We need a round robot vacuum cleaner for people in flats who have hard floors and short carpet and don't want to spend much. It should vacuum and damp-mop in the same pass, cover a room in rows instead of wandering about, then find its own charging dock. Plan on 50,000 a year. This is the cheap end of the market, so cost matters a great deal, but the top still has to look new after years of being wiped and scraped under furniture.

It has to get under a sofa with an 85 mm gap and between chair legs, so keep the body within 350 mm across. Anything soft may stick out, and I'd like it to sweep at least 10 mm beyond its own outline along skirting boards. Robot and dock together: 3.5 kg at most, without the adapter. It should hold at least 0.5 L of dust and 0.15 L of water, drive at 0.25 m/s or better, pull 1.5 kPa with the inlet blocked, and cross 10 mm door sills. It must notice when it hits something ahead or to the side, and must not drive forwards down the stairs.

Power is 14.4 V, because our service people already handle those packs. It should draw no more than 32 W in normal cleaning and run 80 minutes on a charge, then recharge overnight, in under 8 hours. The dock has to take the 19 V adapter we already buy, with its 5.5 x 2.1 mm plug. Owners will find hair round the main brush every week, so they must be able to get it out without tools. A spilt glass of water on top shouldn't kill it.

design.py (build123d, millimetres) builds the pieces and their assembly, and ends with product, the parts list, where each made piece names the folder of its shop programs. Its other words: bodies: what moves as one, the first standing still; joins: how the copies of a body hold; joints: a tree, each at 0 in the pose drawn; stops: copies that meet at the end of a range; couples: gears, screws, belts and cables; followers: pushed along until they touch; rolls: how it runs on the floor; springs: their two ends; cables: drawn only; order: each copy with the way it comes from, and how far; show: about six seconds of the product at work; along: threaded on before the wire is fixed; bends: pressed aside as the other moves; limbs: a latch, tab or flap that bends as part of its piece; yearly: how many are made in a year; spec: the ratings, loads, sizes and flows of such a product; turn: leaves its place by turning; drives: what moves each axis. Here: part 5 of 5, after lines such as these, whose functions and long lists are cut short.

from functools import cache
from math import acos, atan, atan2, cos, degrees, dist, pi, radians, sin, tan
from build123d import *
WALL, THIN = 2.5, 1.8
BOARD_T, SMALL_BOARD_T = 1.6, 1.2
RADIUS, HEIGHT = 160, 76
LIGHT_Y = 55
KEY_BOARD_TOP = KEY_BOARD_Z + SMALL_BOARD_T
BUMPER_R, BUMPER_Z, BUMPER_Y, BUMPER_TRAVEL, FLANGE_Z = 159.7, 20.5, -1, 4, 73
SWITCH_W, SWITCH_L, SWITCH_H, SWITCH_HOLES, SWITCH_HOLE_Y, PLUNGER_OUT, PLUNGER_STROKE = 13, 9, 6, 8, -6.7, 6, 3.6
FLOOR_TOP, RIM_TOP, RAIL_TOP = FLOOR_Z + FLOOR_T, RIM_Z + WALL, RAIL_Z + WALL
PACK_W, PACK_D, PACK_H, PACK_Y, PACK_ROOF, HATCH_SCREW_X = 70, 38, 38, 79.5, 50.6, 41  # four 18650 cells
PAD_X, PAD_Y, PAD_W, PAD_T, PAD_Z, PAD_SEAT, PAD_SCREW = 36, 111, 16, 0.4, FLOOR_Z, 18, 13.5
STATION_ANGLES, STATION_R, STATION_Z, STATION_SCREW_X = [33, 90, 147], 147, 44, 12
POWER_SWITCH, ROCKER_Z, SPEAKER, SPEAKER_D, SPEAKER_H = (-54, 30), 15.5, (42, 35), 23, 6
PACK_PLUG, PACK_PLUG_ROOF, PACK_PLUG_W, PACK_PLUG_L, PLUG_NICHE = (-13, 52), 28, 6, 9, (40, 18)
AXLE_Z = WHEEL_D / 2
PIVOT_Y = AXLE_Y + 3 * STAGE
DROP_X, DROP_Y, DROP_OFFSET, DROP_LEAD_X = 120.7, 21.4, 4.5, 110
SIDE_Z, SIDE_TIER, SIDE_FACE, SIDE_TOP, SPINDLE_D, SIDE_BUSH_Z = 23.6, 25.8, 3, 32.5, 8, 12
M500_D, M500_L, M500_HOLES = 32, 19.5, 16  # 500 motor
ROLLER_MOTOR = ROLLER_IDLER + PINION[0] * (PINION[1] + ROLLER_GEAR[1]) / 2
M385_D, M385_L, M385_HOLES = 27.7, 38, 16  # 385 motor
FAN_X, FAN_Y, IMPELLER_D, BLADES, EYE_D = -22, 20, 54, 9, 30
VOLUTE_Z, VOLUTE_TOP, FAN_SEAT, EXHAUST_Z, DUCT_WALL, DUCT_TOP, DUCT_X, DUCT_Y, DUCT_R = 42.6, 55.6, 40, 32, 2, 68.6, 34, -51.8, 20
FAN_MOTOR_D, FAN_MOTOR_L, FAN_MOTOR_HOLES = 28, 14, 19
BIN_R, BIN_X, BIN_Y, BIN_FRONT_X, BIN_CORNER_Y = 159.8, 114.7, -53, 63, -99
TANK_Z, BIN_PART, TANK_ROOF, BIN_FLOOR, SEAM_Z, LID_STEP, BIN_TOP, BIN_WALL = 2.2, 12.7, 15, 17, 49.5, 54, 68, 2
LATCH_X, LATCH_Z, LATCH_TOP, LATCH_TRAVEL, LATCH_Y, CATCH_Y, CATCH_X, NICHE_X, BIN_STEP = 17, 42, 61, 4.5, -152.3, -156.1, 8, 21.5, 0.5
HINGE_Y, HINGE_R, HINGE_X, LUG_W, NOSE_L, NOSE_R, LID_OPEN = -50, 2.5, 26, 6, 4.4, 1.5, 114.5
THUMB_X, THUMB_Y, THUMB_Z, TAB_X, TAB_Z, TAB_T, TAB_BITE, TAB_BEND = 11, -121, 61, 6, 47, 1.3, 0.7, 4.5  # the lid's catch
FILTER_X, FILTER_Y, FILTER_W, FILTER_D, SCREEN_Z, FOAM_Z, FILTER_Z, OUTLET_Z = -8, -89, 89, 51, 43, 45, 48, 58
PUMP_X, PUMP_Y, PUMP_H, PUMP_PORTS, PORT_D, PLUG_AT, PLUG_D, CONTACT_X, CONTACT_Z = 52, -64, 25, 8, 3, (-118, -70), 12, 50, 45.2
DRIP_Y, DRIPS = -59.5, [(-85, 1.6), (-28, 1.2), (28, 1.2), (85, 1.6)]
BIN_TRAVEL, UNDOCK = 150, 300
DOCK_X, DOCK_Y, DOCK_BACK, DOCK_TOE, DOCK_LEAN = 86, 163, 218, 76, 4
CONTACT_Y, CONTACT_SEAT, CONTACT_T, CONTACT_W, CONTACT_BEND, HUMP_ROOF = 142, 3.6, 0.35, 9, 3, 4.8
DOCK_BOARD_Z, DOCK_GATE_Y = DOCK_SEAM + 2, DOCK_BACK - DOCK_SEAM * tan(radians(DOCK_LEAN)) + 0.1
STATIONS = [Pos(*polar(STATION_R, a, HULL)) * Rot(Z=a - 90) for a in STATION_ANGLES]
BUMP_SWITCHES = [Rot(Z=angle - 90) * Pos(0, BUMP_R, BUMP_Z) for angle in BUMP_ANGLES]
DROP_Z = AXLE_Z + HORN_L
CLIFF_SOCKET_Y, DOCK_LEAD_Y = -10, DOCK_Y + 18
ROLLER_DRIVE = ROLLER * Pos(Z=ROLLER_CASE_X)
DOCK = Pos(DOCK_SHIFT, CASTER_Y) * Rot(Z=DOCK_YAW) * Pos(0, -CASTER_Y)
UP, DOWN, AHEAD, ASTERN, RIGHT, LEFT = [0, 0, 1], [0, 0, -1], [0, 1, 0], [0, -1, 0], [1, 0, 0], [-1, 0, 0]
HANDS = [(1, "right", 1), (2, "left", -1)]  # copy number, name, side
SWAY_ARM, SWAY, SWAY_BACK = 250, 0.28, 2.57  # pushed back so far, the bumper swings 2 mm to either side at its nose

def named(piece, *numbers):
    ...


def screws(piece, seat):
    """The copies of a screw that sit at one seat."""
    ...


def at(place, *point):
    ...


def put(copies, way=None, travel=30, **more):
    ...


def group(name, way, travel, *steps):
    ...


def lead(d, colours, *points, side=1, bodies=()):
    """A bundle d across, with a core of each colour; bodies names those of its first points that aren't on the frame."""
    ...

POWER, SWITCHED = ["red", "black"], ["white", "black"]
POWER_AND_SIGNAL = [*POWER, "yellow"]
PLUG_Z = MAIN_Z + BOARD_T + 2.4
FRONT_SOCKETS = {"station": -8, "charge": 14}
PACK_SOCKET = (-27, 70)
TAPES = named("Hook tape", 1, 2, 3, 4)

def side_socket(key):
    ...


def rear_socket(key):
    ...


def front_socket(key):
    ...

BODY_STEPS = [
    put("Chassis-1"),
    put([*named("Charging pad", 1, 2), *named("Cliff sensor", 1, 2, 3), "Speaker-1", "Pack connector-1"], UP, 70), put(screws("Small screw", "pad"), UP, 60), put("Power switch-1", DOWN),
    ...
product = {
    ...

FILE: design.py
    # Rails: pack 14.4 V, 2 A in usual work, 2.6 A with every motor at its rating, 5.6 A with all of them jammed; through a 5 A fuse, the 6 A rocker switch and plugs with two 3 A contacts a pole.
    # 3.3 V, 0.6 A from a step-down converter that the pack or the dock feeds. Charge: 19 V from the dock's pads, to a charger chip that gives 0.55 A up to 16.74 V without the controller.
    # Wheel motors: one H-bridge each, pulsed down to 12 V, 0.6 A limit, with Hall encoder and drop switch on an 8-pole plug.
    # Roller motor: an H-bridge, 0.8 A, 2.4 A limit, on a 3 A plug. Side brush motors (0.1 A, 0.3 A jammed) and pump (3.3 V, through the bay's contacts): a low-side switch and flyback diode each.
    # Both side brush motors have their red lead on pole 1; the left socket has its poles the other way round, so that the brushes turn against each other and sweep inward.
    # Fan: 14.4 V, 1.2 A, and 2.8 A while it runs up before the others start; with speed input and speed signal, on a 4-pole 3 A plug. Speaker: a transistor stage.
    # Each infrared board has one plug, and passes on its cliff sensor; bump switches, keys and the bin's sense pin go to the controller's inputs.
    # Plugs that carry different things differ in series or pole count, so that no lead fits where it does harm.
    # There are no brakes and no stop button: the rocker switch cuts the pack from all drives.
    "cables": [core for bundle in (
        *[bundle for n, hand, s in HANDS for bundle in (
            lead(2.4, POWER_AND_SIGNAL, (89.2, PIVOT_Y + 10, AXLE_Z), (83, PIVOT_Y + 13, AXLE_Z + 1), (79, 61, 42), (76, 73, 55), *side_socket("wheel"), side=s, bodies=[f"{hand} arm"] * 2),
            lead(1.4, SWITCHED, (DROP_X - SWITCH_W / 2, DROP_Y - 5, DROP_Z), (DROP_LEAD_X + 0.5, DROP_Y - 2, DROP_Z + 0.5), (DROP_LEAD_X, DROP_Y + 6, DROP_Z + 1), (100, 52, 60), (80, 77, 60.5), *side_socket("wheel"), side=s),
            lead(1.8, POWER, (82, 94, SIDE_TOP + THIN + M500_L), (79, 94, 57), (73, 94, PLUG_Z), *side_socket("brush"), side=s),
            lead(2, POWER_AND_SIGNAL, at(STATIONS[0], 0, -12, STATION_Z + 2.4), at(STATIONS[0], 0, -18, STATION_Z + 4), (102, 78, 58), (84, 102, 61), *side_socket("station"), side=s),
            lead(1.4, SWITCHED, at(BUMP_SWITCHES[0], 0, -SWITCH_L, 0), at(BUMP_SWITCHES[0], 0, -SWITCH_L - 4, 2.5), (66, 118, 49), (69, 117, 56), *side_socket("bump"), side=s),
            lead(1.6, [POWER[n - 1]], (s * (PAD_X + PAD_SCREW - 3.5), PAD_Y - 5, PAD_SEAT + PAD_T), (s * 42, 111, 28), (s * 28, 120, 42), (12 + 4 * s, 130, 50), (FRONT_SOCKETS["charge"], 136, 54), *front_socket("charge")),
            lead(1.4, [POWER[n - 1]], *[at(DOCK, s * PAD_X, y, z) for y, z in ((CONTACT_Y + 5, 3), (160, 2.8), (169, 4), (DOCK_Y + 11, 12), (DOCK_Y + 11, 33), (177, 39), (DOCK_LEAD_Y, DOCK_BOARD_Z + BOARD_T))], bodies=["dock"] * 7))],
        *[lead(1.6, POWER_AND_SIGNAL, at(station, 0, 0, RIM_TOP + 11), at(station, 0, CLIFF_SOCKET_Y / 2, 37.5), at(station, 0, CLIFF_SOCKET_Y, STATION_Z - 2)) for station in STATIONS],
        lead(2, POWER_AND_SIGNAL, at(STATIONS[1], 0, -12, STATION_Z + 2.4), (-1, 126, 48), (-6, 129, 52), (-8, 135.5, 55), *front_socket("station")),
        lead(3, POWER_AND_SIGNAL, (1, PACK_Y - PACK_D / 2, 23), (2, 52, 24), (-3, 46.5, 25), (-13, 45.2, 25), (-24, 46.5, 25), (-29.5, 52, 24), (-28, 57.5, 19.5), (-22, 55, 14.5), (-16, 52, 14), (*PACK_PLUG, PACK_PLUG_ROOF + WALL - 14)),  # 85 long, so that the pack comes out before it is unplugged
        lead(3, POWER_AND_SIGNAL, (*PACK_PLUG, PACK_PLUG_ROOF + WALL + 5), (-17, 52.5, 39.2), (-30, 54.5, 39.5), (-38, 56.2, 41.5), (-40, 57, 48), (-37.5, 58.2, 55), (-31, 58.4, 58), (PACK_SOCKET[0], 63, PLUG_Z), (*PACK_SOCKET, PLUG_Z)),
        lead(2.8, ["red", "red"], (*POWER_SWITCH, ROCKER_Z + 11), (-53.5, 32, 35), (-48, 44, 38), (-45.5, 55.5, 41), (-44.5, 56.5, 52), *rear_socket("switch")),
        lead(1.8, POWER_AND_SIGNAL, (-10, LIGHT_Y - 4, KEY_BOARD_TOP + 1.2), (-8, 45.5, 65.6), (4, 39, 65.6), (30, 32, 65), (56, 30, 64), (63, 35.5, 64), (56, 41, 64.5), (34, 42, 65), (14, 43.5, 65), (-1, 47.5, 61.3), (-8.5, 51.5, 60), *rear_socket("keys")),  # a loop, so that it is plugged in with the shell held 150 above
        lead(1.6, POWER, (*SPEAKER, FLOOR_TOP + SPEAKER_H), (38, 42, 26), (14, 53, 40), (3, 53.5, 52), *rear_socket("speaker")),
        lead(1.8, POWER_AND_SIGNAL, (CONTACT_X, -42, CONTACT_Z + 2.5), (48, -40, 52), (38, -22, 55), (28, 10, 57), (22, 44, 62), *rear_socket("bin")),
        lead(2.4, POWER_AND_SIGNAL, (FAN_X + FAN_MOTOR_D / 2, FAN_Y, 33), (6, 23, 33), (24, 38, 40), (27, 50, 53), *rear_socket("fan")),
        lead(2.4, POWER, at(ROLLER_DRIVE, ROLLER_MOTOR, -9, -M385_L), (35, 19, 41), (35, 34, 47), (40, 50, 57), *rear_socket("roller")),
        lead(1.4, POWER_AND_SIGNAL, (PUMP_X, PUMP_Y, BIN_FLOOR + PUMP_H), (PUMP_X - 0.5, PUMP_Y + 1, CONTACT_Z - 0.5), (CONTACT_X, BIN_Y - 3.8, CONTACT_Z), bodies=["bin"] * 3),  # the third core joins the pump's plus to the sense contact, which the controller pulls down
    ) for core in bundle],
    "order": [
        {"group": "body", "steps": BODY_STEPS},
        {"group": "bin", "steps": [put("Bin body-1"), put("Tank floor-1", DOWN), put(named("Port seal", 1, 2), UP, 40), put(["Inlet flap-1", "Water pump-1", "Tank plug-1", "Latch spring-1"], UP, 40), put(["Bin contacts-1", "Bin latch-1"], UP, 40),
                                   put("Pump cover-1", UP, 40),
                                   *group("lid", UP, 40, put("Bin lid-1"), put("Lid gasket-1", DOWN), put("Filter housing-1", UP), put("Foam filter-1", UP), put("Pleated filter-1", UP), put("Filter cover-1", UP)),
                                   put("Hinge pin-1", RIGHT, 15), put("Hinge pin-2", LEFT, 15), put("Latch cap-1", UP, 40), put(TAPES, DOWN), put("Mop cloth-1", DOWN)]},
        put("@bin"), put("@body", AHEAD, 130, aside={"Bin latch-1": [0, 0, -LATCH_TRAVEL]}),  # it is the bin that is pushed home, and its ramp presses the latch down
        {"group": "dock", "steps": [put("Dock base-1"), put(named("Dock contact", 1, 2), DOWN), put(screws("Small screw", "dock"), DOWN), *group("dock board", UP, 30, put("Dock board-1"), put("Dock jack-1", UP)),
                                    *group("dock top", UP, 50, put("Dock shell-1"), put("Dock light pipe-1", UP, 45), put("Dock cap-1", UP)),
                                    put("Dock bottom-1", DOWN, 40), put(named("Dock screw", 1, 2), DOWN, 50), put(named("Dock foot", 1, 2, 3, 4), DOWN)]},
        put("@dock", AHEAD, 110),
    ],
    "show": [
        {"move": {"roll": -UNDOCK, "dock": UNDOCK}, "seconds": 0.9},
        {"move": {"roll": -UNDOCK / 2, "dock": UNDOCK / 2, "right brush": 1080, "left brush": 1080, "roller": 2160, "fan": 3600}, "seconds": 2, "steady": True},
        {"move": {"bumper.slide": BUMPER_TRAVEL}, "seconds": 0.2}, {"move": {"bumper.slide": SWAY_BACK, "bumper.turn": SWAY}, "seconds": 0.2}, {"move": {"bumper.slide": 0, "bumper.turn": 0}, "seconds": 0.2},
        {"move": {"latch": LATCH_TRAVEL}, "seconds": 0.2}, {"move": {"bin": BIN_TRAVEL}, "seconds": 0.7},
        {"move": {"lid catch": TAB_BEND}, "seconds": 0.1}, {"move": {"lid": LID_OPEN}, "seconds": 0.6}, {"move": {"lid": 0}, "seconds": 0.5}, {"move": {"lid catch": 0}, "seconds": 0.1},
        {"move": {"bin": 0}, "seconds": 0.6}, {"move": {"latch": 0}, "seconds": 0.1},
        {"move": {"roll": 0, "dock": 0}, "seconds": 0.8},
    ],
    "spec": {
        "grams": 3200,
        "size": [None, None, HEIGHT], "volts": 14.4, "watts": 32, "run_hours": 1.5,  # 48 Wh at 32 W
        "flows": [  # from the filter through the fan to the exhaust, and from the pump to the mop
            {"of": "air", "bar": 0.02, "in": [0, BIN_Y - 7, OUTLET_Z + 4], "out": [-108, -72, VOLUTE_Z], "bore": 6},
            {"of": "water", "bar": 0.05, "in": [PUMP_X, PUMP_Y + PUMP_PORTS / 2, TANK_ROOF - 2], "out": [DRIPS[2][0], DRIP_Y, TANK_Z + 1], "bore": 1}],
    },
}
